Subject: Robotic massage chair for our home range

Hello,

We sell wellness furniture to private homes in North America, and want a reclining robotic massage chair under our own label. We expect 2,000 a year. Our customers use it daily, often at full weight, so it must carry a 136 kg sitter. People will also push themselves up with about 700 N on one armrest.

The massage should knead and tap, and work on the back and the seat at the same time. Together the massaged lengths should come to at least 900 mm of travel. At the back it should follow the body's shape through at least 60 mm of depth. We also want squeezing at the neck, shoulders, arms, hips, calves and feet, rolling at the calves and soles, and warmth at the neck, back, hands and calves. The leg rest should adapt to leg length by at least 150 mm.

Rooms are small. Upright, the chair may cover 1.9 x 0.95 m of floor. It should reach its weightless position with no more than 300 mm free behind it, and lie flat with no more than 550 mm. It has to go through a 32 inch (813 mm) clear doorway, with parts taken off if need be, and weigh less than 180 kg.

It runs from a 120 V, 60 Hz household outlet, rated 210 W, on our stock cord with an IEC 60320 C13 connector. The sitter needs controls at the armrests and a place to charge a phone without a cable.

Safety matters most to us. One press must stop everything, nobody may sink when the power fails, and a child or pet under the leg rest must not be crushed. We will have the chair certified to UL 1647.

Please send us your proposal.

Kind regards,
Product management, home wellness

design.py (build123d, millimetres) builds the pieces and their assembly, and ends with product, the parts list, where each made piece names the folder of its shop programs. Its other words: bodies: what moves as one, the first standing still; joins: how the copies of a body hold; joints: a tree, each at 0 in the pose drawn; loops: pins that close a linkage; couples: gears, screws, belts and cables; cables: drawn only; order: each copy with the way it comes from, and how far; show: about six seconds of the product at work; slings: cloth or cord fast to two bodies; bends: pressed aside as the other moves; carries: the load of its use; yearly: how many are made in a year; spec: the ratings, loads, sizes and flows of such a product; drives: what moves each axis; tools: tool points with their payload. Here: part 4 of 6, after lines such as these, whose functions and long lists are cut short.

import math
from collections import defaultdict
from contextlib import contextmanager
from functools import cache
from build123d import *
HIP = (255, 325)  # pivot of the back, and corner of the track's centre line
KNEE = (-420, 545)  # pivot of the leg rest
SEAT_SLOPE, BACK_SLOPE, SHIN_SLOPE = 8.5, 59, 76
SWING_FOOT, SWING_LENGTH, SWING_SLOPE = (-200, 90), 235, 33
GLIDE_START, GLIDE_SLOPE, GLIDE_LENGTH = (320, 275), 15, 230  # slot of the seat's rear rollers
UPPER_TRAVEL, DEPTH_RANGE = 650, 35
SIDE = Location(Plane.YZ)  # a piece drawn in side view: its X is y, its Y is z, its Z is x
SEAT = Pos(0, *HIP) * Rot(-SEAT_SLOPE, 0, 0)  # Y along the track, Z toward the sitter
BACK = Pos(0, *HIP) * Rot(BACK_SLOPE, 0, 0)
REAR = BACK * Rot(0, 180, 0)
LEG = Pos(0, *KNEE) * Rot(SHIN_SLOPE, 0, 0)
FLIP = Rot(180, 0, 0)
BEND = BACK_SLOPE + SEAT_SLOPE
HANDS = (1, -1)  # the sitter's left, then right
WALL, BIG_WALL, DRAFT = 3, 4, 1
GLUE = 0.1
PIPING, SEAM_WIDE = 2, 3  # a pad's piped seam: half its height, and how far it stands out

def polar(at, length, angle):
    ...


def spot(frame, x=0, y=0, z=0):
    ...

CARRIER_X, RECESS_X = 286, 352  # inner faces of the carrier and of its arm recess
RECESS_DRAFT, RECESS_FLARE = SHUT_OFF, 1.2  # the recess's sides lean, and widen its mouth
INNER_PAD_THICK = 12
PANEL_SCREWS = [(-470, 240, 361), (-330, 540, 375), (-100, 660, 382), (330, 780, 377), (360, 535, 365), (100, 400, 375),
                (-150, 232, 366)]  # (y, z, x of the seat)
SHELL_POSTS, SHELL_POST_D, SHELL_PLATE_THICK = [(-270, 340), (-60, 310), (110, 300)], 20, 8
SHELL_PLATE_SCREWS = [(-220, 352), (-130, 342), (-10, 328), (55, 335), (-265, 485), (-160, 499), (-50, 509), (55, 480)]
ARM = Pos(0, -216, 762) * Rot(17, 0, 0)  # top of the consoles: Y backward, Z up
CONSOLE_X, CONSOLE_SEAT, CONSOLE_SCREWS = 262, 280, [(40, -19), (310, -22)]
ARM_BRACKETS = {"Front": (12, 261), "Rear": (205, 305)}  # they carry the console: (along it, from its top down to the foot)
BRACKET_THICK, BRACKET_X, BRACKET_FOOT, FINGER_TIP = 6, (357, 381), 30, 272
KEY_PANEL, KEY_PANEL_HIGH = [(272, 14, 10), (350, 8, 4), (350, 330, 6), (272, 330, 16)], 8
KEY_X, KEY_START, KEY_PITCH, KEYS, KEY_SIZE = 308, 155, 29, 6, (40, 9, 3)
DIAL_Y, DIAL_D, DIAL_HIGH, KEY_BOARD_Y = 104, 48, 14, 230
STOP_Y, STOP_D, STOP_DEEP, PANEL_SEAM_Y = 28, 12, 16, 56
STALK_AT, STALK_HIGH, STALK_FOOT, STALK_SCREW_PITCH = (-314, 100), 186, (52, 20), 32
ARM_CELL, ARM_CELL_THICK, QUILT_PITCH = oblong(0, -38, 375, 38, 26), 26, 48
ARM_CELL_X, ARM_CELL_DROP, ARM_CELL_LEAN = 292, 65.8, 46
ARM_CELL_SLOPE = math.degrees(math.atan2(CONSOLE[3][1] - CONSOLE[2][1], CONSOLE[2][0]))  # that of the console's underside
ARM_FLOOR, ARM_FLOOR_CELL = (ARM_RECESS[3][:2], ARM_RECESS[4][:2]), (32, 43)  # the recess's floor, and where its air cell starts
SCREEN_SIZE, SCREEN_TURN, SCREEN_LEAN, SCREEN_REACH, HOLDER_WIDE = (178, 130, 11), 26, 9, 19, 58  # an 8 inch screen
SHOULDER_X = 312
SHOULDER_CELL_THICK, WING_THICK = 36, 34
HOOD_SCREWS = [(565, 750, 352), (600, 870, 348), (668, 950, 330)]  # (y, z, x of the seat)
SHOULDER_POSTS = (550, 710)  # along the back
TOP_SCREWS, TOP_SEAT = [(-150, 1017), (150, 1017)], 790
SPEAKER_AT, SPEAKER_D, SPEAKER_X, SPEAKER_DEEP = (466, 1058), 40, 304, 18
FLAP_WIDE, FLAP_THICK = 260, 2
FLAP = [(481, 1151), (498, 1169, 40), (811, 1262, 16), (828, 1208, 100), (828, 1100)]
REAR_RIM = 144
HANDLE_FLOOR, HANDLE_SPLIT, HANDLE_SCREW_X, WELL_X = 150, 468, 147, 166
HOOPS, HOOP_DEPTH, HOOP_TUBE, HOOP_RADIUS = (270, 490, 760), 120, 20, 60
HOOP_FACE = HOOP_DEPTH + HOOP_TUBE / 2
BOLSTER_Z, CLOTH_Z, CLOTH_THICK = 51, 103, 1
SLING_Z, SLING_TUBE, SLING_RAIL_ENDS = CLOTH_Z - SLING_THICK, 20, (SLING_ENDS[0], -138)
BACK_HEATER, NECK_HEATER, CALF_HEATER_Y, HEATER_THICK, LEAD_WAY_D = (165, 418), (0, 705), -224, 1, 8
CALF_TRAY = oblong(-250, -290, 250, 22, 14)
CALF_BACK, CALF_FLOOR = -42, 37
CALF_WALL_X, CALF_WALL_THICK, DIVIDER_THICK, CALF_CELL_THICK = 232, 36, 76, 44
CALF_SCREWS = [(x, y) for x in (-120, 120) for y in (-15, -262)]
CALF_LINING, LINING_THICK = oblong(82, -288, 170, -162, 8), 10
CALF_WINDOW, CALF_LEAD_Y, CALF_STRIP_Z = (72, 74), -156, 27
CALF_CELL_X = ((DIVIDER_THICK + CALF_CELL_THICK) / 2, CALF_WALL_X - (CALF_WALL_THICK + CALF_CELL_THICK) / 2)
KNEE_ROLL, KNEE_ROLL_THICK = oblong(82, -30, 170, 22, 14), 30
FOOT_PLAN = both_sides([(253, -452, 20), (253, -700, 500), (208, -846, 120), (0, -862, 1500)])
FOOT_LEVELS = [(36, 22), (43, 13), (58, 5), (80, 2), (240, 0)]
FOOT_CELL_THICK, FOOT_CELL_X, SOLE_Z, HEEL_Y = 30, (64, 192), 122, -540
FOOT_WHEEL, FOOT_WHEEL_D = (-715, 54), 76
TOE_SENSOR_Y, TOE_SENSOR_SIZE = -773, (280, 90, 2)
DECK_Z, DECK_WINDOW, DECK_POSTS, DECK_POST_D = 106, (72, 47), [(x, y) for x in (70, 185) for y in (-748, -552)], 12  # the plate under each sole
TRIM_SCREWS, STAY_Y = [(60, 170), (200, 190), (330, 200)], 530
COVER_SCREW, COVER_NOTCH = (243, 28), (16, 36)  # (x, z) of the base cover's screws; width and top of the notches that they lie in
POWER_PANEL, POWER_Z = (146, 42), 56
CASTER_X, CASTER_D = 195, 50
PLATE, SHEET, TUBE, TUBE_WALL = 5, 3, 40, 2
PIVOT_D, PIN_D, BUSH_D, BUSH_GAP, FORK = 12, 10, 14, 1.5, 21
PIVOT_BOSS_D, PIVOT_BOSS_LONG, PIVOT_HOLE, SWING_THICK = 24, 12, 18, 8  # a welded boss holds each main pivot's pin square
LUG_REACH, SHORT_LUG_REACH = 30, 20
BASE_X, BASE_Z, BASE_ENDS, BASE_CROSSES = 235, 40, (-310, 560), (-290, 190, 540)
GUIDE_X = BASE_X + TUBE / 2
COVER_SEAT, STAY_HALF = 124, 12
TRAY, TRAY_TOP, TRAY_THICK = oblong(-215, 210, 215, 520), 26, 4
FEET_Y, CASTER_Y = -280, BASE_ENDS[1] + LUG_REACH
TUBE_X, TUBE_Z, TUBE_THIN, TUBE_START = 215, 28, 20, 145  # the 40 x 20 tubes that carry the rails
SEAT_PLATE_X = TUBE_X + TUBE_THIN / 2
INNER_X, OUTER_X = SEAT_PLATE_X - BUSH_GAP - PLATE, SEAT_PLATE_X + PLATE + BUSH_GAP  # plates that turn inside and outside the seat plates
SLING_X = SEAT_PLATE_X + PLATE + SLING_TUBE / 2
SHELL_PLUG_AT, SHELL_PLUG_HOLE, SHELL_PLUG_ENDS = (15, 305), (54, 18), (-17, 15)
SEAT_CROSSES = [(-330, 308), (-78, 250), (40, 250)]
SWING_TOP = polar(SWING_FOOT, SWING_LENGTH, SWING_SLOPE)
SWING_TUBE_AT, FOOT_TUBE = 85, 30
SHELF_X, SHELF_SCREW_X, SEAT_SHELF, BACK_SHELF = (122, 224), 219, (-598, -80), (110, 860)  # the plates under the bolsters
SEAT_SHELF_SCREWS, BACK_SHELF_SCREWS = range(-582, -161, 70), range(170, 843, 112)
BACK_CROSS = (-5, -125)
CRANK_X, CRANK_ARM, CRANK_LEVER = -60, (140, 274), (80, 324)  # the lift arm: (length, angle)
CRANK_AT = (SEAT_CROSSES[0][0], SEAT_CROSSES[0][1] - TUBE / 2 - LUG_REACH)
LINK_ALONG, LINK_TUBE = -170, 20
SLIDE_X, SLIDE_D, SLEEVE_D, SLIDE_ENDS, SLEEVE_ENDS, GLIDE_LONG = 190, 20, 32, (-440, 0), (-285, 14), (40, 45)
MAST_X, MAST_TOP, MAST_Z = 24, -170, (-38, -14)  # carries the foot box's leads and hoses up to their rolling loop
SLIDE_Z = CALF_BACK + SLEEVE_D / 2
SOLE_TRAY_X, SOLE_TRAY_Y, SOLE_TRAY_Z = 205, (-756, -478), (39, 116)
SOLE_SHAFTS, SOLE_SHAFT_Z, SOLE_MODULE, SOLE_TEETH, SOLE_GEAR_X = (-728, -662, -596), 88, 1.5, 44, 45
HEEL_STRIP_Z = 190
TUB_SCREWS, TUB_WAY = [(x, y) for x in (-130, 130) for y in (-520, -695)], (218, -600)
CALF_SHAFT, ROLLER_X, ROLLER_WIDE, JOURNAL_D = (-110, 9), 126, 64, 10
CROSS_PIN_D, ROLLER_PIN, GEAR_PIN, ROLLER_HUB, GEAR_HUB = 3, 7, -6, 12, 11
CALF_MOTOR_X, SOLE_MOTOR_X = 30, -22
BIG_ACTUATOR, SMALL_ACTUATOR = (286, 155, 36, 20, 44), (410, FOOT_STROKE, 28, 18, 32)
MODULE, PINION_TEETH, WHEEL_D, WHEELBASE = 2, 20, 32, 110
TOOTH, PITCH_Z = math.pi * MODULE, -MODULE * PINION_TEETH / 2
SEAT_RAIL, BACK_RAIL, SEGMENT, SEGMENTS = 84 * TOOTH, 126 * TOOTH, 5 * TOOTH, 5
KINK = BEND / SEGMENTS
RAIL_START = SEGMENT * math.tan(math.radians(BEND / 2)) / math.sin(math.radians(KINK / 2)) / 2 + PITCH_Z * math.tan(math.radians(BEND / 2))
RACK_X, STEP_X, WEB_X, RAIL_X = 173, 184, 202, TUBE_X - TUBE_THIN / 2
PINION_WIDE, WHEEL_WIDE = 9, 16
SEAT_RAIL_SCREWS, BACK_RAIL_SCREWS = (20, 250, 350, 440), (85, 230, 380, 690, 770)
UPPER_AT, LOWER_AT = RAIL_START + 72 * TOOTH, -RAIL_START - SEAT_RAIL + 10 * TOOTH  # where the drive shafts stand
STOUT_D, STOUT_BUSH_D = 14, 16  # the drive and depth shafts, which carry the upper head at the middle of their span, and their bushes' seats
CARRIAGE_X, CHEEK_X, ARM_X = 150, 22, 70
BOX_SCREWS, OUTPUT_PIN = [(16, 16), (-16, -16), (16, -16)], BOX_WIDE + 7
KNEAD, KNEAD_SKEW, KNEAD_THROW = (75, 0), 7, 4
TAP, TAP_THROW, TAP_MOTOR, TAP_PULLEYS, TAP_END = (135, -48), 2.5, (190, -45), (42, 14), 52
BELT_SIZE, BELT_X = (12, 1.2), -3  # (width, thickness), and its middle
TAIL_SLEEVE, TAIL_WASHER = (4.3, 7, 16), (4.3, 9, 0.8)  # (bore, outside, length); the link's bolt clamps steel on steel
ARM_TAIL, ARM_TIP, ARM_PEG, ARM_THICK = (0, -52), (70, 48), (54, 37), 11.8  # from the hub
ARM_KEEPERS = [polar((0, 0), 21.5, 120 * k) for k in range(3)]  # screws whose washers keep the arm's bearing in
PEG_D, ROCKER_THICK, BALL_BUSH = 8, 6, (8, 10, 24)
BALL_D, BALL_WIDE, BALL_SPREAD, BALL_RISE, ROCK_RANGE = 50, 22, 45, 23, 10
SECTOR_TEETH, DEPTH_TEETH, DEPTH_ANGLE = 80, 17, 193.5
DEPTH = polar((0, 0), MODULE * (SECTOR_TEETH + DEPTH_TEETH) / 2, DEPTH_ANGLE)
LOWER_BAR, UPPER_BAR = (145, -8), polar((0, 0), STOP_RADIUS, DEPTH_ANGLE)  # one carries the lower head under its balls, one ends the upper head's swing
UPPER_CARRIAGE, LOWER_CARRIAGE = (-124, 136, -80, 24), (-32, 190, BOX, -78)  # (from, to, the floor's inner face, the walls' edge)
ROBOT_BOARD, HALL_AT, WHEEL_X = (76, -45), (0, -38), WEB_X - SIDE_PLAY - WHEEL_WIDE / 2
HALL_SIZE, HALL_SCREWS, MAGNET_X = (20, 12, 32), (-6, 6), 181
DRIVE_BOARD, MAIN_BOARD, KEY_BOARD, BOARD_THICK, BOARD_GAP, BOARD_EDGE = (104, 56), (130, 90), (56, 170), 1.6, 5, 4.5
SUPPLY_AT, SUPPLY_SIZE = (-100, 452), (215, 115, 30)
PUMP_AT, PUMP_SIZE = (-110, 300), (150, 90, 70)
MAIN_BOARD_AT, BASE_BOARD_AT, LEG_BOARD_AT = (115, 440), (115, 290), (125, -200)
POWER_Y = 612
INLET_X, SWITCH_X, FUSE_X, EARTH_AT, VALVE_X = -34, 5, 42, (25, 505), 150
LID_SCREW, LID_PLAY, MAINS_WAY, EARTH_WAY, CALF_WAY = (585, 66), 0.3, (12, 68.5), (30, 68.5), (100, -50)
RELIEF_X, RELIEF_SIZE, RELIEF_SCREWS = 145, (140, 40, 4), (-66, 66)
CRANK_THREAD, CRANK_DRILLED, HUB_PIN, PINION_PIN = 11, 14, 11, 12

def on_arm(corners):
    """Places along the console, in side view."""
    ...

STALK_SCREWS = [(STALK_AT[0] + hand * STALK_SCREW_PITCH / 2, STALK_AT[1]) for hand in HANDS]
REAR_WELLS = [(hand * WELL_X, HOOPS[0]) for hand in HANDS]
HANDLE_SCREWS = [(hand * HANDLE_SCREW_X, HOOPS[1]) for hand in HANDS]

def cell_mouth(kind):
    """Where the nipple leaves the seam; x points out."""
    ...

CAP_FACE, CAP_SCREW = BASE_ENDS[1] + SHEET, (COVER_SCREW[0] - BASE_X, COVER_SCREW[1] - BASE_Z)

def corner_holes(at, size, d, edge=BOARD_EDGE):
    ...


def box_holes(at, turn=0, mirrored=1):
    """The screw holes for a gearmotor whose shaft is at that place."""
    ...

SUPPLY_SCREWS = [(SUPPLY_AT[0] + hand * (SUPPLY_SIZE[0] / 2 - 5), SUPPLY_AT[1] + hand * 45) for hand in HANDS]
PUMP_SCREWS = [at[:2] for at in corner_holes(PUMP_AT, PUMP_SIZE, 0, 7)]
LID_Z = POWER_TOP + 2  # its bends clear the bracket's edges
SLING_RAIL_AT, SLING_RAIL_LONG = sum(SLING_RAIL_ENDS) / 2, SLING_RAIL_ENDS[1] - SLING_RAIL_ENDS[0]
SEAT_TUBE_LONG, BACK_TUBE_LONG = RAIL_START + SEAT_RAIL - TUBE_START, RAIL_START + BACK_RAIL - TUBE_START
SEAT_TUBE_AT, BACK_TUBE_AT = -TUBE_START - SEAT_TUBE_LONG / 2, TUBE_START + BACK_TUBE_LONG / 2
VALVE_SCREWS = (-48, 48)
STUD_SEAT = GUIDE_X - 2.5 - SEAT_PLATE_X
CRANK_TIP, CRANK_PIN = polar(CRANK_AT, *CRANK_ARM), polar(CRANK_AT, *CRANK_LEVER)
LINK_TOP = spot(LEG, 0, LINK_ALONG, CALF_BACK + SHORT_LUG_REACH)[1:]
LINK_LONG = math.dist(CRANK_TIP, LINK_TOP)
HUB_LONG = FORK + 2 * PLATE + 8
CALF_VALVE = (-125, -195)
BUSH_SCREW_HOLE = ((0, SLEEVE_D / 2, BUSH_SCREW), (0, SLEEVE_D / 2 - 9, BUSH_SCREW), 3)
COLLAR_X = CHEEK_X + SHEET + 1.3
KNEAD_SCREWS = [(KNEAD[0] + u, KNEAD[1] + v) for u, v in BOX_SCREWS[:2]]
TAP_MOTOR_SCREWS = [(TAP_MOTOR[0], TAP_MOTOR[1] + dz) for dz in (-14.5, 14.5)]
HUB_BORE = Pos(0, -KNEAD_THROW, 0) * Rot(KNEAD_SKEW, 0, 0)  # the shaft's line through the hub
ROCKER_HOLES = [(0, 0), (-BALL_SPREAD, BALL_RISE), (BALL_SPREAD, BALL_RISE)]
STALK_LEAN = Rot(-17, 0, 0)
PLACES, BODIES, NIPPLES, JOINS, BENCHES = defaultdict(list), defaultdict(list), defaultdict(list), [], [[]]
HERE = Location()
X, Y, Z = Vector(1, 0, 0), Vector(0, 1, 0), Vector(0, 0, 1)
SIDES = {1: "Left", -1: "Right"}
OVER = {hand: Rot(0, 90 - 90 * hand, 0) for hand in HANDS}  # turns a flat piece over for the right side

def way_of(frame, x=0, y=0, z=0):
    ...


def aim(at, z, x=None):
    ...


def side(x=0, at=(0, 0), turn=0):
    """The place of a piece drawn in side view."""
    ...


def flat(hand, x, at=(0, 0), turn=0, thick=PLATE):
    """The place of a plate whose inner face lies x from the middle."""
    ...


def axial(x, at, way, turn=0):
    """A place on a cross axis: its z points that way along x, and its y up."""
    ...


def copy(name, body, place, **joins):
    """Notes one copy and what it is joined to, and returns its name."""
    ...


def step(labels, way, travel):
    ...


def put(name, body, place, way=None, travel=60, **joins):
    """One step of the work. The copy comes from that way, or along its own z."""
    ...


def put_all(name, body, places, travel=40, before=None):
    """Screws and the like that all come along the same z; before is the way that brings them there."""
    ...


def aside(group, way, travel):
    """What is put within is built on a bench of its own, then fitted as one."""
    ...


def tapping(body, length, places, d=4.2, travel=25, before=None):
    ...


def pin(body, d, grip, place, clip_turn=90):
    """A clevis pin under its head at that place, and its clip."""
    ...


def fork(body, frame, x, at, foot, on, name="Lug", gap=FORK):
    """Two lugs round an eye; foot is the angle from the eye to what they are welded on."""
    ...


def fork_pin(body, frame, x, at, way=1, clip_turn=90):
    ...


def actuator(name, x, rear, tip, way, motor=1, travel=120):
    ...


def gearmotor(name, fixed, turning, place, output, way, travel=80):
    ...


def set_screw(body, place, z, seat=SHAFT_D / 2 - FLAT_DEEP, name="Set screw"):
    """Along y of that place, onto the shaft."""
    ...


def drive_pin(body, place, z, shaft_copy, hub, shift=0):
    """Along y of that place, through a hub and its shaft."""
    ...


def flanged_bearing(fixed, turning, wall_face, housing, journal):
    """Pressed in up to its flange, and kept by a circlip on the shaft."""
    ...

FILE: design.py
def air_cell(kind, body, place, way, travel):
    """Welded on the bench. Returns its two skins, by the side of the seam that they lie on."""
    with aside(f"{kind.lower()} cell {len(NIPPLES[kind]) + 1}", way, travel):
        upper = put(f"{kind} cell", body, place)
        mouth = place * cell_mouth(kind) * aim((0, 0, 0), X, Y)
        nipple = put("Hose nipple", body, mouth, way_of(place, z=-1), 20, glue=upper)
        twin = ("Arm cell", body, place * FLIP) if kind == "Arm" else (f"{kind} cell twin", body, place)
        lower = put(*twin, way_of(place, z=-1), weld=upper, glue=nipple)
    NIPPLES[kind].append((body, mouth))
    return {1: upper, -1: lower}


def circuit_board(name, body, place, size):
    """A board on four spacers; place lies on the wall."""
    corners = [place * Pos(x, y) for x, y, _ in corner_holes((0, 0), size, 0)]
    put_all("Spacer", body, corners)
    put(name, body, place * Pos(0, 0, BOARD_GAP))
    put_all("Pan screw M3x10", body, [at * Pos(0, 0, BOARD_GAP + BOARD_THICK) for at in corners])


def valve_bank(body, place, screw_name):
    put("Valve bank", body, place, travel=30)
    put_all(screw_name, body, [place * Pos(x, 0, 3) for x in VALVE_SCREWS], 20)


def plug_ends(body, tube, size, length, ends=HANDS):
    name, number = tube.rsplit("-", 1)
    for end in ends:
        put(f"Tube plug {size}", body, PLACES[name][int(number) - 1] * Rot(90 - 90 * end, 0, 0) * Pos(0, 0, length / 2), travel=15, press=tube)


def strain_relief(body, place):
    put("Strain relief", body, place, travel=20)
    tapping(body, 9.5, [place * Pos(x, 0, RELIEF_SIZE[2]) for x in RELIEF_SCREWS])


def cross_pins(body, shaft_copy, hubs, way=1):
    """Spring pins through hubs and their shaft; each hub is (its copy, its place, the pin's height in it)."""
    for hub, place, z in hubs:
        put("Spring pin", body, place * aim((0, -way * 9, z), way * Y), travel=32, press=[shaft_copy, hub])


# The eyes of the three posture actuators, in side view
TILT_EYES = (BASE_CROSSES[1], BASE_Z + TUBE / 2 + LUG_REACH), polar(SWING_FOOT, SWING_TUBE_AT + TUBE / 2 + LUG_REACH, SWING_SLOPE)
BACK_EYE = (BACK_CROSS[0] - TUBE / 2 - LUG_REACH, BACK_CROSS[1])
BACK_EYES = polar(SEAT_CROSSES[1], TUBE / 2 + LUG_REACH, 270), spot(BACK, 0, *BACK_EYE)[1:]
LIFT_EYES = polar(SEAT_CROSSES[2], TUBE / 2 + LUG_REACH, 270), CRANK_PIN
PIVOT_GRIP, SWING_GRIP = (thick + BUSH_GAP + PLATE + PIVOT_BOSS_LONG for thick in (PLATE, SWING_THICK))
SWING_LUG_X = OUTER_X + SWING_THICK + BUSH_GAP
POWER = aim((0, POWER_Y, POWER_Z), Y, -X)


def fit_base():
    tray = put("Base tray", "base", Pos(0, 0, TRAY_TOP - TRAY_THICK))
    rails = [put("Base rail", "base", aim((hand * BASE_X, sum(BASE_ENDS) / 2, BASE_Z), Y, X), hand * X, weld=tray) for hand in HANDS]
    crosses = [put("Base cross", "base", axial(0, (y, BASE_Z), 1), Z, weld=rails) for y in BASE_CROSSES]
    fork("base", HERE, 0, TILT_EYES[0], 270, crosses[1])
    bracket = put("Power bracket", "base", aim((0, POWER_Y - SHEET, POWER_Z), -Y, X), Y, weld=crosses[2])
    put("Mains guard", "base", Pos(0, 0, POWER_Z - POWER_PANEL[1] / 2 - SHEET), -Z, weld=bracket)
    baffle = put("Mains baffle", "base", aim((0, BASE_ENDS[1], 0), -Y, X), weld=[bracket, crosses[2]])
    for hand, rail in zip(HANDS, rails):
        put("Guide plate", "base", flat(hand, GUIDE_X), hand * X, weld=rail)
        eye = put("Swing lug", "base", flat(hand, SWING_LUG_X, SWING_FOOT), Z, weld=rail)
        put("Pivot boss", "base", axial(hand * (SWING_LUG_X + PLATE), SWING_FOOT, hand), weld=eye)
        put("Cover stay", "base", Pos(hand * BASE_X, STAY_Y, COVER_SEAT - SHEET) * FLIP, Z, weld=rail)
        put("Rail cap", "base", aim((hand * BASE_X, CAP_FACE if hand > 0 else BASE_ENDS[1], BASE_Z), -hand * Y, hand * X), Y, weld=rail)
        fork("base", HERE, hand * CASTER_X, (CASTER_Y, CASTER_D / 2), 180, crosses[2])
    for hand, rail in zip(HANDS, rails):
        plug_ends("base", rail, "40x40", BASE_ENDS[1] - BASE_ENDS[0], (-1,))
        foot = Pos(hand * BASE_X, FEET_Y, BASE_Z - TUBE / 2)
        put("Rubber foot", "base", foot, -Z)
        tapping("base", 9.5, [foot * Pos(0, 0, -5) * FLIP])
        put("Caster", "base", axial(hand * CASTER_X, (CASTER_Y, CASTER_D / 2), 1), Y)
        fork_pin("base", HERE, hand * CASTER_X, (CASTER_Y, CASTER_D / 2), hand)
    put("Inlet", "base", POWER * Pos(-INLET_X, 0))
    put_all("Pan screw M3x8", "base", [POWER * Pos(hand * 20 - INLET_X, 0, 3) for hand in HANDS])
    put("Mains switch", "base", POWER * Pos(-SWITCH_X, 0) * Rot(0, 0, 90), snap=bracket)
    put("Fuse holder", "base", POWER * Pos(-FUSE_X, 0))
    put("Fuse nut", "base", POWER * Pos(-FUSE_X, 0, -SHEET) * FLIP, [-29 * Y, 50 * Z])
    for x, z in (MAINS_WAY, EARTH_WAY):
        put("Grommet 10", "base", aim((x, BASE_ENDS[1], z), -Y, X), travel=20, snap=baffle)
    put("Mains lid", "base", Pos(0, 0, LID_Z) * Rot(0, 180, 0), Z)
    for hand in HANDS:
        put("Pan screw M3x8", "base", axial(hand * (POWER_PANEL[0] / 2 + LID_PLAY + SHEET), LID_SCREW, hand), travel=30)
    strain_relief("base", Pos(RELIEF_X, BASE_CROSSES[1], BASE_Z + TUBE / 2))
    put("Supply", "base", Pos(*SUPPLY_AT, TRAY_TOP))
    put("Air pump", "base", Pos(*PUMP_AT, TRAY_TOP), travel=100)
    put("Toothed washer", "base", Pos(*EARTH_AT, TRAY_TOP))
    put("Earth tag", "base", Pos(*EARTH_AT, TRAY_TOP + 0.5))
    put_all("Pan screw M4x6", "base", [Pos(*at, TRAY_TOP + 2) for at in SUPPLY_SCREWS] + [Pos(*EARTH_AT, TRAY_TOP + 1.5)])
    put_all("Pan screw M4x12", "base", [Pos(*at, TRAY_TOP + 8) for at in PUMP_SCREWS])
    circuit_board("Main board", "base", Pos(*MAIN_BOARD_AT, TRAY_TOP), MAIN_BOARD)
    circuit_board("Drive board", "base", Pos(*BASE_BOARD_AT, TRAY_TOP), DRIVE_BOARD)


def fit_swing():
    with aside("swing", Z, 300):
        tube = put("Swing tube", "swing", side(0, polar(SWING_FOOT, SWING_TUBE_AT, SWING_SLOPE), SWING_SLOPE))
        fork("swing", HERE, 0, TILT_EYES[1], SWING_SLOPE + 180, tube)
        for hand in HANDS:
            put("Swing link", "swing", flat(hand, OUTER_X, SWING_FOOT, SWING_SLOPE, SWING_THICK), hand * X, weld=tube)
        strain_relief("swing", Pos(RELIEF_X, *SWING_FOOT) * Rot(SWING_SLOPE, 0, 0) * Pos(0, SWING_TUBE_AT, -TUBE / 2) * FLIP)
        for hand, link in zip(HANDS, ("Swing link-1", "Swing link-2")):
            put("Bush 12x8", "swing", axial(hand * (OUTER_X + SWING_THICK), SWING_FOOT, hand), press=link)
            put("Bush 12x8", "swing", axial(hand * OUTER_X, SWING_TOP, -hand), press=link)
    for hand in HANDS:
        pin("base", PIVOT_D, SWING_GRIP, axial(hand * (OUTER_X + SWING_GRIP), SWING_FOOT, hand))
    actuator("tilt", 0, *TILT_EYES, Z, -1)
    fork_pin("base", HERE, 0, TILT_EYES[0])
    fork_pin("swing", HERE, 0, TILT_EYES[1])


def fit_seat():
    plates = [put("Seat plate", "seat", flat(1, SEAT_PLATE_X))]
    crosses = [put("Seat cross", "seat", side(0, at, turn), -X, weld=plates[0]) for at, turn in zip(SEAT_CROSSES, (0, 180, 0))]
    plates.append(put("Seat plate", "seat", flat(-1, SEAT_PLATE_X), -X, weld=crosses))
    for hand, wall in zip(HANDS, plates):
        put("Seat tube", "seat", SEAT * aim((hand * TUBE_X, SEAT_TUBE_AT, TUBE_Z), Y, -hand * Z), -hand * X, weld=wall)
        put("Roller stud", "seat", axial(hand * SEAT_PLATE_X, GLIDE_START, hand), weld=wall)
        for name, at in (*(("Shell post", at) for at in SHELL_POSTS), ("Pivot boss", HIP), ("Pivot boss", KNEE)):
            put(name, "seat", axial(hand * (SEAT_PLATE_X + PLATE), at, hand), weld=wall)
        put("Pivot boss", "seat", axial(hand * SEAT_PLATE_X, SWING_TOP, -hand), weld=wall)
        put("Sling rail", "seat", SEAT * aim((hand * SLING_X, SLING_RAIL_AT, SLING_Z - SLING_TUBE / 2), Y, Z), hand * X, weld=wall)
    fork("seat", HERE, CRANK_X, CRANK_AT, 90, crosses[0], gap=HUB_LONG + 0.5)
    fork("seat", HERE, -CRANK_X, BACK_EYES[0], 90, crosses[1])
    fork("seat", HERE, CRANK_X, LIFT_EYES[0], 90, crosses[2])
    for k, hand in enumerate(HANDS):
        plug_ends("seat", f"Seat tube-{k + 1}", "40x20", SEAT_TUBE_LONG)
        plug_ends("seat", f"Sling rail-{k + 1}", "20x20", SLING_RAIL_LONG)
        put("Thrust collar", "seat", axial(hand * SEAT_PLATE_X, GLIDE_START, hand), press=f"Roller stud-{k + 1}")
        put("Shell plug", "seat", axial(hand * (SEAT_PLATE_X + PLATE), SHELL_PLUG_AT, hand), snap=plates[k])
    for at, way in zip(SEAT_CROSSES[1:], (-1, 1)):
        valve_bank("seat", aim((VALVE_X, at[0] + way * TUBE / 2, at[1]), way * Y, X), "Tapping screw 4.2x9.5")


def fit_back():
    with aside("back frame", way_of(BACK, y=1, z=-0.5), 400):
        cross = put("Back cross", "back", BACK * side(0, BACK_CROSS))
        fork("back", BACK, -CRANK_X, BACK_EYE, 0, cross)
        tubes, bushes = [], []
        for hand in HANDS:
            wall = put("Back plate", "back", BACK * flat(hand, INNER_X), hand * X, weld=cross)
            tubes.append(put("Back tube", "back", BACK * aim((hand * TUBE_X, BACK_TUBE_AT, TUBE_Z), Y, -hand * Z), way_of(BACK, z=1), weld=wall))
            bushes.append((axial(hand * (INNER_X + PLATE), HIP, hand), wall))
            posts = [put("Shoulder post", "back", BACK * axial(hand * SEAT_PLATE_X, (along, TUBE_Z), hand), weld=tubes[-1]) for along in SHOULDER_POSTS]
            put("Shoulder plate", "back", flat(hand, SHOULDER_X - PLATE), hand * X, weld=posts)
        for along in HOOPS:
            put("Hoop", "back", BACK * Pos(0, along, 0) * Rot(90, 0, 0), way_of(BACK, z=-1), weld=tubes)
        put("Hood bar", "back", aim((0, TOP_SEAT - SHEET, 0), -Y, X), Y, weld=tubes)
        for tube in tubes:
            plug_ends("back", tube, "40x20", BACK_TUBE_LONG)
        for place, wall in bushes:
            put("Bush 12x5", "back", place, press=wall)
    for hand in HANDS:
        pin("seat", PIVOT_D, PIVOT_GRIP, axial(hand * INNER_X, HIP, -hand))
    actuator("back", -CRANK_X, *BACK_EYES, -Z, -1)
    fork_pin("seat", HERE, -CRANK_X, BACK_EYES[0], 1, 180)
    fork_pin("back", HERE, -CRANK_X, BACK_EYES[1], 1, 180)


def fit_lift_arm():
    with aside("lift arm", -Z, 120):
        hub = put("Lift hub", "lift arm", axial(CRANK_X - HUB_LONG / 2, CRANK_AT, 1))
        for hand in HANDS:
            put("Lift arm", "lift arm", Pos(CRANK_X, 0, 0) * flat(hand, FORK / 2, CRANK_AT), hand * X, weld=hub)
    grip = HUB_LONG + 0.5 + 2 * PLATE
    pin("seat", PIN_D, grip, axial(CRANK_X + grip / 2, CRANK_AT, 1), 180)
    actuator("lift", CRANK_X, *LIFT_EYES, -Z, -1)
    fork_pin("seat", HERE, CRANK_X, LIFT_EYES[0], -1, 180)
    fork_pin("lift arm", HERE, CRANK_X, CRANK_PIN, -1, 180)


def fit_body():
    """Seat frame, back frame and their actuators are joined on the bench, and set on the swing links."""
    with aside("body", Z, 500):
        fit_seat()
        fit_back()
        fit_lift_arm()
    for hand in HANDS:
        pin("seat", PIVOT_D, SWING_GRIP, axial(hand * (SEAT_PLATE_X - PIVOT_BOSS_LONG), SWING_TOP, -hand), 150 if hand > 0 else 30)
        for name in ("Guide roller", "Shoulder screw 12x10"):
            put(name, "seat", axial(hand * (SEAT_PLATE_X + STUD_SEAT), GLIDE_START, hand))


def knuckle(k):
    """The pin between two pieces of track, in side view; 0 is at the seat rail."""
    return spot(SEAT, 0, -RAIL_START, PITCH_Z)[1:] if k == 0 else polar(knuckle(k - 1), SEGMENT, (k - 0.5) * KINK - SEAT_SLOPE)


SEAT_RAIL_AT, BACK_RAIL_AT = SEAT * side(0, (-RAIL_START - SEAT_RAIL, 0)), BACK * side(0, (RAIL_START, 0))
UPPER_START, LOWER_START = RAIL_START + 2.5 * TOOTH, WHEEL_D / 2 - RAIL_START - SEAT_RAIL  # where each robot's travel begins
LIMIT_MAGNETS = [("seat", SEAT, LOWER_START + 4), ("back", BACK, UPPER_START + 4), ("back", BACK, UPPER_START + UPPER_TRAVEL - 4)]

UPPER, LOWER = BACK * Pos(0, UPPER_AT, 0), SEAT * Pos(0, LOWER_AT, 0)


def fit_rails(hand):
    name = SIDES[hand]
    bodies = ["seat", *(f"{name.lower()} segment {k + 1}" for k in range(SEGMENTS))]
    put(f"{name} seat rail", "seat", SEAT_RAIL_AT)
    for k, body in enumerate(bodies):
        place = side(0, knuckle(k), (k + 0.5) * KINK - SEAT_SLOPE) * Pos(0, -PITCH_Z) if k < SEGMENTS else BACK_RAIL_AT
        put(*((f"{name} segment", bodies[k + 1]) if k < SEGMENTS else (f"{name} back rail", "back")), place, [hand * 3.3 * X, way_of(place, x=40)])
        put("Knuckle washer", body, axial(hand * (RAIL_X + 3.3), knuckle(k), hand))
        tapping(body, 6.5, [axial(hand * (RAIL_X + 4.1), knuckle(k), hand)], 2.9)
    for body, frame, along in LIMIT_MAGNETS if hand < 0 else ():
        put("Magnet", body, frame * Pos(-MAGNET_X, along, PITCH_Z - 1.25 * MODULE - WALL) * FLIP, travel=20, glue=f"Right {body} rail-1")


def knead_places(hand):
    """From the drive shaft: the shaft's place in the hub, the hub, and the arm in side view."""
    on_shaft = axial(hand * ARM_X, KNEAD, -hand)
    hub = on_shaft * HUB_BORE.inverse()
    return on_shaft, hub, hub if hand < 0 else hub * Rot(0, 180, 0)


def tail_ball(hand):
    return knead_places(hand)[2] * Pos(*ARM_TAIL, -hand * (TAIL_SLEEVE[2] / 2 + TAIL_WASHER[2] + 5.5))


TAP_TURN = math.degrees(math.atan2(TAP[1] - tail_ball(1).position.Z, TAP[0] - tail_ball(1).position.Y))


def crank_ball(hand):
    return axial(hand * (TAP_END + 5.5), polar(TAP, hand * TAP_THROW, TAP_TURN + 90), hand)


TAP_LINK_LONG = round((crank_ball(1).position - tail_ball(1).position).length, 3)


def fit_rocker(robot, frame, hand):
    body, inward = f"{robot} {SIDES[hand].lower()} rocker", Rot(0, 90 + 90 * hand, 0)
    face = frame * knead_places(hand)[2] * Pos(*ARM_TIP, -hand * (ARM_THICK / 2 + 0.1))
    with aside(body, [way_of(face * inward, z=8), way_of(frame, z=100)], 0):
        put("Rocker", body, face * Pos(0, 0, -ROCKER_THICK if hand > 0 else 0))
        for u, v in ROCKER_HOLES[1:]:
            seat = face * Pos(u, v, -hand * ROCKER_THICK) * inward
            ball = put("Massage ball", body, seat * Pos(0, 0, BALL_WIDE / 2 + 1.5))
            put("Ball bush", body, seat * Pos(0, 0, 0.5), press=ball)
            put("Shoulder screw 8x25", body, seat)
    put("Shoulder screw 8x12", body, face * inward * FLIP, travel=25)


def fit_arm(robot, frame, hand, shaft_copy):
    limb = f"{robot} {SIDES[hand].lower()}"
    on_shaft, hub_at, arm_at = (frame * place for place in knead_places(hand))
    with aside(f"{limb} arm", hand * X, 60):
        arm = put("Knead arm", f"{limb} arm", arm_at)
        seat = arm_at * Pos(0, 0, -3.5) * FLIP
        rings = [copy(f"Bearing 6805 {ring}", body, hub_at * Pos(0, 0, -3.5)) for ring, body in (("outer", f"{limb} arm"), ("inner", f"{robot} knead"))]
        JOINS.append([rings[0], arm, "press"])
        step(rings, way_of(seat, z=1), 30)
        keepers = [seat * Pos(u, -v) for u, v in ARM_KEEPERS]
        put_all("Knuckle washer", f"{limb} arm", keepers)
        tapping(f"{limb} arm", 9.5, [at * Pos(0, 0, 0.8) for at in keepers], 2.9)
        hub = put("Knead hub", f"{robot} knead", hub_at, press=rings[1])
        put("Circlip 25", f"{robot} knead", hub_at * Pos(0, 0, -3.5) * FLIP, travel=20, snap=hub)
        tail, crank = frame * tail_ball(hand) * Rot(0, 90 + 90 * hand, 0), frame * crank_ball(hand)
        along = crank.position - tail.position
        link = Location(Plane(tail.position, x_dir=along, z_dir=along.cross(X.cross(along))))
        near = tail * Pos(0, 0, -5.5 - TAIL_WASHER[2])
        far = near * Pos(0, 0, -TAIL_SLEEVE[2]) * FLIP
        put("Tail sleeve", f"{limb} arm", far * FLIP, travel=25)
        put("Washer 4", f"{limb} arm", near, travel=20)
        step([copy("Tap link", f"{limb} link", link), copy("Link ball", f"{limb} arm", tail), copy("Crank bearing", f"{robot} tap", crank)], way_of(tail, z=1), 20)
        put("Cap screw M4x35", f"{limb} arm", tail * Pos(0, 0, 5.5), travel=40)
        put("Washer 4", f"{limb} arm", far, travel=20)
        put("Tail nut", f"{limb} arm", far * Pos(0, 0, TAIL_WASHER[2]), travel=20)
    drive_pin(f"{robot} knead", on_shaft, HUB_PIN, shaft_copy, hub, 2)
    put("Cap screw M4x20", f"{robot} tap", crank * Pos(0, 0, 5.5), travel=25)


def fit_head(robot, frame, body, cheek):
    """The knead and tap drives between their two cheeks."""
    up, case = way_of(frame, z=1), frame * axial(-CHEEK_X, KNEAD, 1)
    _, output = gearmotor("Knead", body, f"{robot} knead", case * Rot(0, 0, 180), case, up)
    for hand in (-1, 1):
        wall = put(cheek, body, frame * flat(hand, CHEEK_X, thick=SHEET), hand * X)
        put_all("Cap screw M4x10", body, [frame * axial(hand * (CHEEK_X + SHEET), at, hand) for at in KNEAD_SCREWS])
        if hand < 0:
            motor = frame * axial(-CHEEK_X - SHEET, TAP_MOTOR, 1)
            step([copy("Tap motor", body, motor), copy("Tap rotor", f"{robot} tap rotor", motor)], -X, 60)
            put_all("Pan screw M3x8", body, [frame * axial(-CHEEK_X, at, 1) for at in TAP_MOTOR_SCREWS])
            put("Motor pulley", f"{robot} tap rotor", frame * axial(0, TAP_MOTOR, 1), press=BODIES[f"{robot} tap rotor"][0])
            tap = put("Tap shaft", f"{robot} tap", frame * Pos(0, *TAP) * Rot(TAP_TURN, 0, 0), X, 100)
            pulley = frame * axial(0, TAP, 1, TAP_TURN)
            put("Tap pulley", f"{robot} tap", pulley, travel=70)
            set_screw(f"{robot} tap", pulley, 10)
            span = math.degrees(math.atan2(TAP_MOTOR[1] - TAP[1], TAP_MOTOR[0] - TAP[0]))
            BENCHES[-1].append({"put": [copy("Belt", body, frame * side(BELT_X, TAP, span))], "in_place": "wound"})
        flanged_bearing(body, f"{robot} tap", frame * axial(hand * (CHEEK_X + SHEET), TAP, hand), wall, tap)
        if cheek == "Upper cheek":
            put("Bush 14x3", body, frame * axial(hand * (CHEEK_X + SHEET), (0, 0), hand), press=wall)
    shaft_copy = put("Knead shaft", f"{robot} knead", frame * Pos(0, *KNEAD), X, 160)
    drive_pin(f"{robot} knead", case, OUTPUT_PIN, shaft_copy, output)
    for hand in HANDS:
        fit_arm(robot, frame, hand, shaft_copy)
    put("Head bar", f"{robot} carriage", frame * axial(0, UPPER_BAR if robot == "upper" else LOWER_BAR, 1), travel=260)


def fit_robot(robot, frame):
    upper, up, drive = robot == "upper", way_of(frame, z=1), f"{robot} drive"
    body = f"{robot} carriage"
    floor = (UPPER_CARRIAGE if upper else LOWER_CARRIAGE)[2]
    tray = put(f"{robot.title()} carriage", body, frame * Pos(0, 0, floor) * Rot(0, 0 if upper else 180, 0))
    into = up if upper else -up
    for hand in HANDS:
        put("Wheel stub", body, frame * axial(hand * (CARRIAGE_X + SHEET), (WHEELBASE, 0), hand))
        put("Cap screw M6x12", body, frame * axial(hand * CARRIAGE_X, (WHEELBASE, 0), -hand))
    circuit_board("Drive board", body, frame * axial(-CARRIAGE_X, ROBOT_BOARD, 1), DRIVE_BOARD)
    travel = frame * axial(CARRIAGE_X, (0, 0), -1)
    _, travel_output = gearmotor("Travel", body, drive, travel * Rot(0, 0, 180), travel, -X, 40)
    put_all("Cap screw M4x10", body, [frame * axial(CARRIAGE_X + SHEET, at, 1) for at in BOX_SCREWS])
    if upper:
        depth = frame * axial(-CARRIAGE_X, DEPTH, 1, DEPTH_ANGLE - 90)
        _, output = gearmotor("Depth", body, "depth shaft", frame * axial(-CARRIAGE_X, DEPTH, 1), depth, X, 40)
        put_all("Cap screw M4x10", body, [frame * axial(-CARRIAGE_X - SHEET, at[:2], -1) for at in box_holes(DEPTH)])
        pinions = [frame * axial(hand * (CHEEK_X + SHEET / 2), DEPTH, hand, DEPTH_ANGLE - 90) for hand in HANDS]
        hubs = [(output, depth, OUTPUT_PIN)]
        for hand, place in zip(HANDS, pinions):
            put("Bush 14x3", body, frame * axial(hand * (CARRIAGE_X + SHEET), DEPTH, hand), press=tray)
            hubs.append((put("Depth pinion", "depth shaft", place, up), place, PINION_PIN))
        shaft_copy = put("Depth shaft", "depth shaft", frame * Pos(0, *DEPTH) * Rot(DEPTH_ANGLE - 90, 0, 0), X, 320)
        for hub, place, z in hubs:
            drive_pin("depth shaft", place, z, shaft_copy, hub)
    with aside(f"{robot} head", [way_of(frame, 0, 10, 2), 150 * up] if upper else into, 150):
        fit_head(robot, frame, "upper head" if upper else body, f"{robot.title()} cheek")
    collars = [frame * axial(hand * COLLAR_X, (0, 0), hand) for hand in HANDS] if upper else []
    for place in collars:
        put("Collar", drive, place, up)
    if not upper:
        put_all("Cap screw M4x10", body, [frame * Pos(0, KNEAD[0] + dy, floor + SHEET) for dy in (-14, 14)])
    for hand in HANDS:
        put("Cap screw M6x12", body, frame * axial(hand * (CARRIAGE_X + SHEET), UPPER_BAR if upper else LOWER_BAR, hand))
        fit_rocker(robot, frame, hand)
    shaft_copy = put("Drive shaft", drive, frame, X, 410)
    for hand in HANDS:
        flanged_bearing(body, drive, frame * axial(hand * (CARRIAGE_X + SHEET), (0, 0), hand), tray, shaft_copy)
        put("Travel pinion", drive, frame * axial(hand * RACK_X, (0, 0), hand), press=shaft_copy)
        put("Circlip 12", drive, frame * axial(hand * (RACK_X + PINION_WIDE), (0, 0), hand, 180), travel=25, snap=shaft_copy)
        put("Guide wheel", drive, frame * axial(hand * WHEEL_X, (0, 0), hand))
        put("Guide wheel", body, frame * axial(hand * WHEEL_X, (WHEELBASE, 0), hand))
    drive_pin(drive, travel, OUTPUT_PIN, shaft_copy, travel_output)
    for place in collars:
        set_screw(drive, place, 6, STOUT_D / 2, "Collar screw")
    sensor = frame * axial(-CARRIAGE_X - SHEET, HALL_AT, -1)
    put("Hall sensor", body, sensor)
    put_all("Pan screw M3x35", body, [sensor * Pos(x, 0, HALL_SIZE[2]) for x in HALL_SCREWS])
    if not upper:
        put("Bumper switch", body, frame * aim((-CARRIAGE_X - SHEET / 2, LOWER_CARRIAGE[1], HALL_AT[1]), Y, Z), glue=tray)


def fit_track():
    """Both robots go between the rails on the bench, and the whole track is lowered between the frame's tubes."""
    with aside("track", way_of(SEAT * Rot(BEND / 2, 0, 0), z=1), 500):
        fit_rails(1)
        for robot, frame in (("upper", UPPER), ("lower", LOWER)):
            with aside(f"{robot} robot", -X, 100):
                fit_robot(robot, frame)
        with aside("right rails", -X, 100):
            fit_rails(-1)
    for hand in HANDS:
        tapping("seat", 9.5, [SEAT * axial(hand * WEB_X, (along - RAIL_START - SEAT_RAIL, TUBE_Z), -hand) for along in SEAT_RAIL_SCREWS])
        tapping("back", 9.5, [BACK * axial(hand * WEB_X, (along + RAIL_START, TUBE_Z), -hand) for along in BACK_RAIL_SCREWS])
        for body, frame, screws in (("seat", SEAT, SEAT_SHELF_SCREWS), ("back", BACK, BACK_SHELF_SCREWS)):
            put(f"{body.title()} shelf", body, frame * Pos(0, 0, BOLSTER_Z - SHEET * (hand > 0)) * OVER[hand],
                [way_of(frame, z=6), way_of(frame, -hand * 20, 0, 90), way_of(frame, z=500)])
            tapping(body, 9.5, [frame * Pos(hand * SHELF_SCREW_X, along, BOLSTER_Z) for along in screws])


FOOT_CROSS_AT = (SLIDE_ENDS[0] - FOOT_TUBE / 2, SLIDE_Z)
FOOT_EYE = (SLIDE_ENDS[0] + SHORT_LUG_REACH, CALF_BACK + SHORT_LUG_REACH)
CALF_EYE = (FOOT_EYE[0] + SMALL_ACTUATOR[0], FOOT_EYE[1])
SOLE_TURNS = (45, 90, 135)


def fit_foot():
    tray = put("Sole tray", "foot", Pos(0, 0, SOLE_TRAY_Z[0] + SHEET))
    middle = (SOLE_SHAFTS[1], SOLE_SHAFT_Z)
    put("Sole bracket", "foot", side(SOLE_MOTOR_X - PLATE, middle), Z, weld=tray)
    cross = put("Foot cross", "foot", LEG * side(0, FOOT_CROSS_AT), Z, weld=tray)
    fork("foot", LEG, 0, FOOT_EYE, 180, cross, "Short lug")
    for hand in HANDS:
        put("Slide rail", "foot", LEG * aim((hand * SLIDE_X, SLIDE_ENDS[0], SLIDE_Z), Y), weld=cross)
        for x, y in DECK_POSTS:
            put("Deck post", "foot", Pos(hand * x, y, SOLE_TRAY_Z[0] + SHEET), weld=tray)
    put("Loom mast", "foot", LEG * side(MAST_X), way_of(LEG, y=1), weld=cross)
    for at in TUB_SCREWS:
        put("Clinch nut", "foot", Pos(*at, SOLE_TRAY_Z[0] + SHEET), travel=20, press=tray)
    motor = axial(SOLE_MOTOR_X, middle, 1, SOLE_TURNS[1])
    _, output = gearmotor("Sole", "foot", "sole shaft 2", motor, motor, X, 40)
    put_all("Cap screw M4x12", "foot", [axial(SOLE_MOTOR_X - PLATE, at[:2], -1) for at in box_holes(middle, 90)])
    for k, (y, turn) in enumerate(zip(SOLE_SHAFTS, SOLE_TURNS)):
        body, at = f"sole shaft {k + 1}", (y, SOLE_SHAFT_Z)
        gear_at, *rollers = (axial(x, at, 1, turn) for x in (SOLE_GEAR_X, ROLLER_X, -ROLLER_X))
        hubs = [(put("Sole gear", body, gear_at, *((X, 20) if k else (Z, 90))), gear_at, GEAR_PIN), *((put("Roller", body, place, Z), place, ROLLER_PIN) for place in rollers)]
        shaft_copy = put("Sole shaft", body, Pos(0, *at) * Rot(turn, 0, 0), X, 430)
        for hand in HANDS:
            put("Bush 10x5", "foot", axial(hand * (SOLE_TRAY_X + SHEET), at, hand), press=tray)
        cross_pins(body, shaft_copy, hubs, -1 if k else 1)
        if k == 1:
            drive_pin(body, motor * Rot(0, 0, 180), OUTPUT_PIN, shaft_copy, output)
    for hand in HANDS:
        put("Foot wheel", "foot", axial(hand * (SOLE_TRAY_X + SHEET + 8), FOOT_WHEEL, hand))
        put("Shoulder screw 8x16", "foot", axial(hand * (SOLE_TRAY_X + SHEET), FOOT_WHEEL, hand))
        put("Lock nut", "foot", axial(hand * SOLE_TRAY_X, FOOT_WHEEL, -hand), travel=20)
    cloths = []
    for hand in HANDS:
        deck = put("Sole deck", "foot", Pos(0, 0, DECK_Z - SHEET * (hand > 0)) * OVER[hand], Z)
        put_all("Pan screw M4x8", "foot", [Pos(hand * x, y, DECK_Z) for x, y in DECK_POSTS])
        cloths.append(put("Sole cloth", "foot", side(hand * ROLLER_X), Z, glue=deck))
    tub = put("Foot tub", "foot", HERE, -Z, 250)
    put_all("Pan screw M4x8", "foot", [Pos(*at, SOLE_TRAY_Z[0] - WALL) * FLIP for at in TUB_SCREWS])
    put("Toe trim", "foot", HERE, -Y - 0.2 * Z, 120, glue=tub)
    top = put("Foot top", "foot", HERE, way_of(LEG, y=1), 500, glue=tub)
    for hand, cloth in zip(HANDS, cloths):
        put("Sole pad", "foot", Pos(0, 0, SOLE_Z) * OVER[hand], Z, 200, glue=cloth)
        for x, back in zip(FOOT_CELL_X, (-hand, hand)):
            JOINS.append([air_cell("Foot", "foot", side(hand * x), Z, 200)[back], top, "glue"])
        put("Heel pad", "foot", Pos(0, HEEL_Y, 0) * Rot(0, 0, 90 - 90 * hand) * Rot(90, 0, 0), Z, 200, glue=top)
    put("Pinch strip", "foot", Pos(0, TUB_WAY[1], FOOT_LEVELS[0][0]) * FLIP, glue=tub)
    put("Toe sensor", "foot", Pos(0, TOE_SENSOR_Y, FOOT_LEVELS[0][0]) * FLIP, glue=tub)
    (low, drawn_in), (high, _) = FOOT_LEVELS[-2:]
    lean = drawn_in / (high - low)
    put("Pinch strip", "foot", aim((0, FOOT_PLAN[0][1] - lean * (high - HEEL_STRIP_Z), HEEL_STRIP_Z), Y - lean * Z, X), glue=tub)


def fit_leg_rest():
    front, shin = way_of(LEG, z=1), way_of(LEG, y=1)
    back = put("Calf plate", "calf", LEG * Pos(0, 0, CALF_BACK - PLATE))
    put("Calf bracket", "calf", LEG * side(CALF_MOTOR_X - PLATE, CALF_SHAFT), front, weld=back)
    fork("calf", LEG, 0, CALF_EYE, 270, back, "Short lug")
    fork("calf", LEG, CRANK_X, (LINK_ALONG, CALF_BACK + SHORT_LUG_REACH), 270, back, "Short lug")
    for hand in HANDS:
        wall = put("Knee plate", "calf", LEG * flat(hand, INNER_X), hand * X, weld=back)
        mouth = LEG * aim((hand * SLIDE_X, SLEEVE_ENDS[0], SLIDE_Z), Y, -X)
        sleeve = put("Slide sleeve", "calf", mouth, front, weld=back)
        put("Slide bush", "calf", mouth, -shin, press=sleeve)
        put("Pan screw M3x5", "calf", mouth * aim(BUSH_SCREW_HOLE[0], Y), travel=20)
        put("Bush 12x5", "calf", LEG * axial(hand * (INNER_X + PLATE), (0, 0), hand), press=wall)
    motor = LEG * axial(CALF_MOTOR_X, CALF_SHAFT, 1)
    _, output = gearmotor("Calf", "calf", "calf shaft", motor, motor, X, 40)
    put_all("Cap screw M4x12", "calf", [LEG * axial(CALF_MOTOR_X - PLATE, at[:2], -1) for at in box_holes(CALF_SHAFT)])
    put("Grommet 26", "calf", LEG * Pos(*CALF_WAY, CALF_BACK - PLATE), travel=20, snap=back)
    circuit_board("Drive board", "calf", LEG * Pos(*LEG_BOARD_AT, CALF_BACK) * Rot(0, 0, 90), DRIVE_BOARD)
    with aside("foot box", -shin, 450):
        fit_foot()
    for hand in HANDS:
        end = LEG * aim((hand * SLIDE_X, SLIDE_ENDS[1], SLIDE_Z), Y)
        for name, z in (("Glide ring", -GLIDE_LONG[1]), ("Wide washer", 0), ("Cap screw M8x16", 2)):
            put(name, "foot", end * Pos(0, 0, z), travel=80)
    step([copy(f"Foot actuator {part}", body, LEG * aim((0, *eye), -Y, -X))
          for part, body, eye in (("case", "calf", CALF_EYE), ("rod", "foot", FOOT_EYE))], front, 60)
    fork_pin("calf", LEG, 0, CALF_EYE, -1)
    fork_pin("foot", LEG, 0, FOOT_EYE, -1)
    with aside("lift link", -way_of(LIFT_LINK_AT, z=1), 100):
        plug_ends("lift link", put("Lift link", "lift link", LIFT_LINK_AT), "20x20", LINK_LONG + 24)
    fork_pin("calf", HERE, CRANK_X, LINK_TOP, -1)
    valve_bank("calf", LEG * Pos(*CALF_VALVE, CALF_BACK) * Rot(0, 0, 90), "Pan screw M4x8")
    places = [LEG * axial(hand * ROLLER_X, CALF_SHAFT, 1) for hand in HANDS]
    hubs = [(put("Calf roller", "calf shaft", place, front), place, ROLLER_PIN) for place in places]
    shaft_copy = put("Calf shaft", "calf shaft", LEG * Pos(0, *CALF_SHAFT), X, 460)
    for k, hand in enumerate(HANDS):
        put("Bush 10x5", "calf", LEG * axial(hand * (INNER_X + PLATE), CALF_SHAFT, hand), press=f"Knee plate-{k + 1}")
    cross_pins("calf shaft", shaft_copy, hubs)
    drive_pin("calf shaft", motor, OUTPUT_PIN, shaft_copy, output)
    put("Pinch strip", "calf", LEG * Pos(0, -275, CALF_BACK - PLATE) * FLIP, [way_of(LEG, z=-10), 500 * X], glue=back)


def fit_calf_covers():
    front = way_of(LEG, z=1)
    with aside("calf tray", front, 190):
        tray, lean = put("Calf tray", "calf", LEG), 1.5 / (CALF_FLOOR - CALF_BACK)
        put("Pinch strip", "calf", LEG * aim((0, CALF_TRAY[0][1] + lean * (CALF_STRIP_Z - CALF_BACK), CALF_STRIP_Z), lean * Z - Y, X), glue=tray)
    tapping("calf", 16, [LEG * Pos(*at, CALF_BACK - PLATE) * FLIP for at in CALF_SCREWS], travel=6, before=way_of(LEG, y=700))
    divider = put("Calf divider", "calf", LEG * SIDE, front, glue=tray)
    for hand in HANDS:
        wall = put(f"{SIDES[hand]} calf wall", "calf", LEG * side(hand * CALF_WALL_X), front, 120, glue=tray)
        put(f"{SIDES[hand]} calf cap", "calf", LEG * side(hand * (CALF_WALL_X + CALF_WALL_THICK / 2)), front, 250, glue=wall)
        lining = put("Calf lining", "calf", LEG * Pos(0, 0, CALF_FLOOR + LINING_THICK / 2) * OVER[hand], front, glue=tray)
        heater = put("Calf heater", "calf", LEG * Pos(hand * ROLLER_X, CALF_HEATER_Y, CALF_FLOOR + LINING_THICK), glue=lining)
        put("Calf cloth", "calf", LEG * side(hand * ROLLER_X), front, glue=[tray, heater])
        put("Knee roll", "calf", LEG * Pos(0, 0, CALF_FLOOR + KNEE_ROLL_THICK / 2) * OVER[hand], front, glue=tray)
        for x, back, other in zip(CALF_CELL_X, (-hand, hand), (divider, wall)):
            JOINS.append([air_cell("Calf", "calf", LEG * side(hand * x), front, 200)[back], other, "glue"])


LINK_WAY = Vector(0, *LINK_TOP) - Vector(0, *CRANK_TIP)
LIFT_LINK_AT = aim(Vector(CRANK_X, *CRANK_TIP) + LINK_WAY / 2, LINK_WAY, X.cross(LINK_WAY))


def hang_leg_rest():
    with aside("leg rest", -Y, 300):
        fit_leg_rest()
    for hand in HANDS:
        pin("seat", PIVOT_D, PIVOT_GRIP, axial(hand * INNER_X, KNEE, -hand))
    fork_pin("lift arm", HERE, CRANK_X, CRANK_TIP, -1)
    fit_calf_covers()


CONSOLE_DRAFT = math.degrees(math.atan(1 / (RECESS_X - CONSOLE_X - 8)))
LEFT_TOP, RIGHT_TOP = (ARM * Pos(hand * RECESS_X, 0, 0) * Rot(0, -hand * CONSOLE_DRAFT, 0) * Pos(-hand * RECESS_X, 0, 0) for hand in HANDS)
STALK_PLACE = RIGHT_TOP * Pos(*STALK_AT) * STALK_LEAN * Rot(0, 0, -SCREEN_TURN)
SCREEN_BALL = STALK_PLACE * aim((0, SCREEN_REACH, STALK_HIGH), Y, -X) * Rot(-SCREEN_LEAN, 0, 0)
KEY_PANEL_AT = LEFT_TOP * Pos(0, 0, GLUE / 2)
DIAL_AT = KEY_PANEL_AT * Pos(KEY_X, DIAL_Y, KEY_PANEL_HIGH)


def fit_keys(console_copy):
    with aside("key panel", way_of(ARM, z=1), 40):
        panel = put("Key panel", "seat", KEY_PANEL_AT)
        put("Key board", "seat", KEY_PANEL_AT * Pos(KEY_X + 3, KEY_BOARD_Y, KEY_PANEL_HIGH - 2 - GLUE) * FLIP, glue=panel)
        step([copy("Encoder", "seat", DIAL_AT), copy("Encoder shaft", "dial", DIAL_AT)], way_of(DIAL_AT, z=-1), 30)
        put("Stop switch", "seat", KEY_PANEL_AT * Pos(KEY_X, STOP_Y, KEY_PANEL_HIGH), travel=30, snap=panel)
        put("Encoder nut", "seat", DIAL_AT, travel=20)
        put("Dial", "dial", DIAL_AT * Pos(0, 0, 0.5), press="Encoder shaft-1")
        for k in range(KEYS):
            put("Key", "seat", KEY_PANEL_AT * Pos(KEY_X, KEY_START + k * KEY_PITCH, KEY_PANEL_HIGH + GLUE), glue=panel)
    JOINS.append([panel, console_copy, "glue"])


def fit_screen(console_copy):
    put("Charger", "seat", RIGHT_TOP, glue=console_copy)
    foot = put("Stalk foot", "seat", RIGHT_TOP * Pos(*STALK_AT))
    put("Stalk plate", "seat", RIGHT_TOP * Pos(0, 0, -WALL - SHEET), way_of(RIGHT_TOP, x=-1), 90)
    put_all("Pan screw M5x16", "seat", [RIGHT_TOP * Pos(*at, -WALL - SHEET) * FLIP for at in STALK_SCREWS], 60)
    stalk = put("Stalk", "seat", STALK_PLACE, press=foot)
    holder = SCREEN_BALL * Pos(0, 0, 11 + WALL)
    step([copy("Ball stud", "seat", STALK_PLACE * aim((0, 0, STALK_HIGH), Y), press=stalk), copy("Ball socket", "screen", SCREEN_BALL)],
         way_of(STALK_PLACE, y=1), 30)
    put("Screen holder", "screen", holder)
    put("Screen", "screen", holder)
    put_all("Pan screw M3x10", "screen", [SCREEN_BALL * Pos(0, hand * 13, 8) * FLIP for hand in HANDS], 12)


def arm_floor(hand):
    (y0, z0), (y1, z1) = ARM_FLOOR
    slope = Rot(math.degrees(math.atan2(z1 - z0, y1 - y0)), 0, 0) * Pos(0, 0, -RECESS_FLARE) * Rot(0, -hand * RECESS_DRAFT, 0)
    return Pos(hand * (CARRIER_X - 5), y0, z0) * slope * Pos(hand * ARM_FLOOR_CELL[0], ARM_FLOOR_CELL[1])


def fit_side_shell(hand):
    name, out = SIDES[hand], hand * X
    with aside(f"{name.lower()} side shell", out, 250):
        carrier = put(f"{name} side carrier", "seat", SIDE)
        with aside(f"{name.lower()} arm frame", out, 120):
            frame = put("Shell plate", "seat", flat(hand, CARRIER_X + BIG_WALL, thick=SHELL_PLATE_THICK), out)
            for end, (along, _) in ARM_BRACKETS.items():
                put(f"{end} arm bracket", "seat", ARM * aim((0, along + hand * BRACKET_THICK / 2, 0), -hand * Y, out), out, weld=frame)
        put_all("Pan screw M5x12", "seat", [axial(hand * CARRIER_X, at, -hand) for at in SHELL_PLATE_SCREWS])
        with aside(f"{name.lower()} console", -out, 120):
            top = put(f"{name} console", "seat", ARM * side(hand * RECESS_X))
            (fit_keys if hand > 0 else fit_screen)(top)
        tapping("seat", 16, [axial(hand * (CONSOLE_SEAT + WALL), at[:2], hand) for at in on_arm(CONSOLE_SCREWS)], travel=80)
        panel = put(f"{name} side panel", "seat", SIDE, out, 150)
        tapping("seat", 13, [axial(hand * (x - WALL - 0.5), (y, z), -hand) for y, z, x in PANEL_SCREWS], travel=110)
        put(f"{name} side trim", "seat", SIDE, out, glue=panel)
        put(f"{name} arm fin", "seat", side(hand * (RECESS_X + BIG_WALL)), out, glue=carrier)
        put("Inner pad", "seat", side(hand * (CARRIER_X - INNER_PAD_THICK / 2)), -out, glue=carrier)
        hung = ARM * Pos(hand * ARM_CELL_X, -8, -ARM_CELL_DROP) * Rot(-ARM_CELL_SLOPE, 0, 0) * Rot(0, -hand * ARM_CELL_LEAN, 0) * Rot(0, 0, 90)
        JOINS.append([air_cell("Arm", "seat", hung, -out, 120)[1], top, "glue"])
        cell = air_cell("Arm", "seat", arm_floor(hand) * Pos(0, 0, ARM_CELL_THICK / 2) * Rot(0, 0, 90), -out, 120)
        JOINS.append([cell[-1], carrier, "glue"])
        put("Hand heater", "seat", arm_floor(hand) * Pos(0, 90, ARM_CELL_THICK), -out, glue=cell[1])
    for part, lift in (("Washer 8", 0), ("Cap screw M8x75", 1.6)):
        step([copy(part, "seat", axial(hand * (SEAT_PLATE_X - lift), at, -hand)) for at in SHELL_POSTS], [-120 * out, 900 * Z - 300 * Y], 0)

def fit_base_covers():
    with aside("base cover", [20 * Y, 200 * Y + 100 * Z], 0):
        put("Rear skirt", "base", SIDE, X, 520, glue=put("Base cover", "base", HERE))
    put_all("Pan screw M4x8", "base", [aim((hand * COVER_SCREW[0], CAP_FACE + WALL, COVER_SCREW[1]), Y) for hand in HANDS], 75)
    for hand in HANDS:
        put(f"{SIDES[hand]} base trim", "base", SIDE, hand * X)
        tapping("base", 16, [axial(hand * GUIDE_X, at, -hand) for at in TRIM_SCREWS])


def fit_hood():
    cover = put("Rear cover", "back", REAR)
    put("Handle", "back", REAR)
    tapping("back", 9.5, [REAR * Pos(*at, HOOP_FACE + WALL) for at in REAR_WELLS])
    tapping("back", 32, [REAR * Pos(*at, HANDLE_FLOOR + WALL) for at in HANDLE_SCREWS])
    JOINS.append(["Rear skirt-1", cover, "glue"])
    put("Welt", "back", REAR * Pos(0, 0, REAR_RIM + 3), glue=cover)
    panels = [put("Hood centre", "back", HERE, Y)]
    tapping("back", 13, [aim((x, TOP_SEAT - SHEET, z), -Y) for x, z in TOP_SCREWS])
    for hand in HANDS:
        name, out = SIDES[hand], hand * X
        carrier = put(f"{name} shoulder carrier", "back", SIDE, out)
        seats = [BACK * axial(hand * (SHOULDER_X + WALL), (along, TUBE_Z), hand) for along in SHOULDER_POSTS]
        put_all("Washer 8", "back", seats)
        put_all("Cap screw M8x20", "back", [at * Pos(0, 0, 1.6) for at in seats])
        panels.append(put(f"{name} hood panel", "back", SIDE, out, 150))
        tapping("back", 13, [axial(hand * (x - WALL), (y, z), -hand) for y, z, x in HOOD_SCREWS], travel=66, before=way_of(BACK, z=500))
        put(f"{name} hood trim", "back", SIDE, out, glue=panels[-1])
        put("Shoulder wing", "back", side(hand * (SHOULDER_X + WALL + WING_THICK / 2)), out, glue=carrier)
    return panels


def fit_rim(panels):
    rims = []
    for hand, panel in zip(HANDS, panels[1:]):
        with aside(f"{SIDES[hand].lower()} hood rim", Z - 0.3 * Y, 300):
            rims.append(put(f"{SIDES[hand]} hood rim", "back", HERE, glue=[panels[0], panel]))
            put("Speaker", "back", axial(hand * SPEAKER_X, SPEAKER_AT, -hand), glue=rims[-1])
            put(f"{SIDES[hand]} speaker grille", "back", SIDE, -hand * X, glue=rims[-1])
    return rims


def fit_flap(rims):
    flap = put("Pillow flap", "back", SIDE, Z + 0.2 * Y, glue=[*rims, "Pillow-1"])
    face = aim((0, FLAP[-1][0] + FLAP_THICK / 2, 0), Y, -X)
    put("Flap plate", "back", face, glue=flap)
    put("Flap weight", "back", face * Pos(0, 0, PIPING), glue=flap)
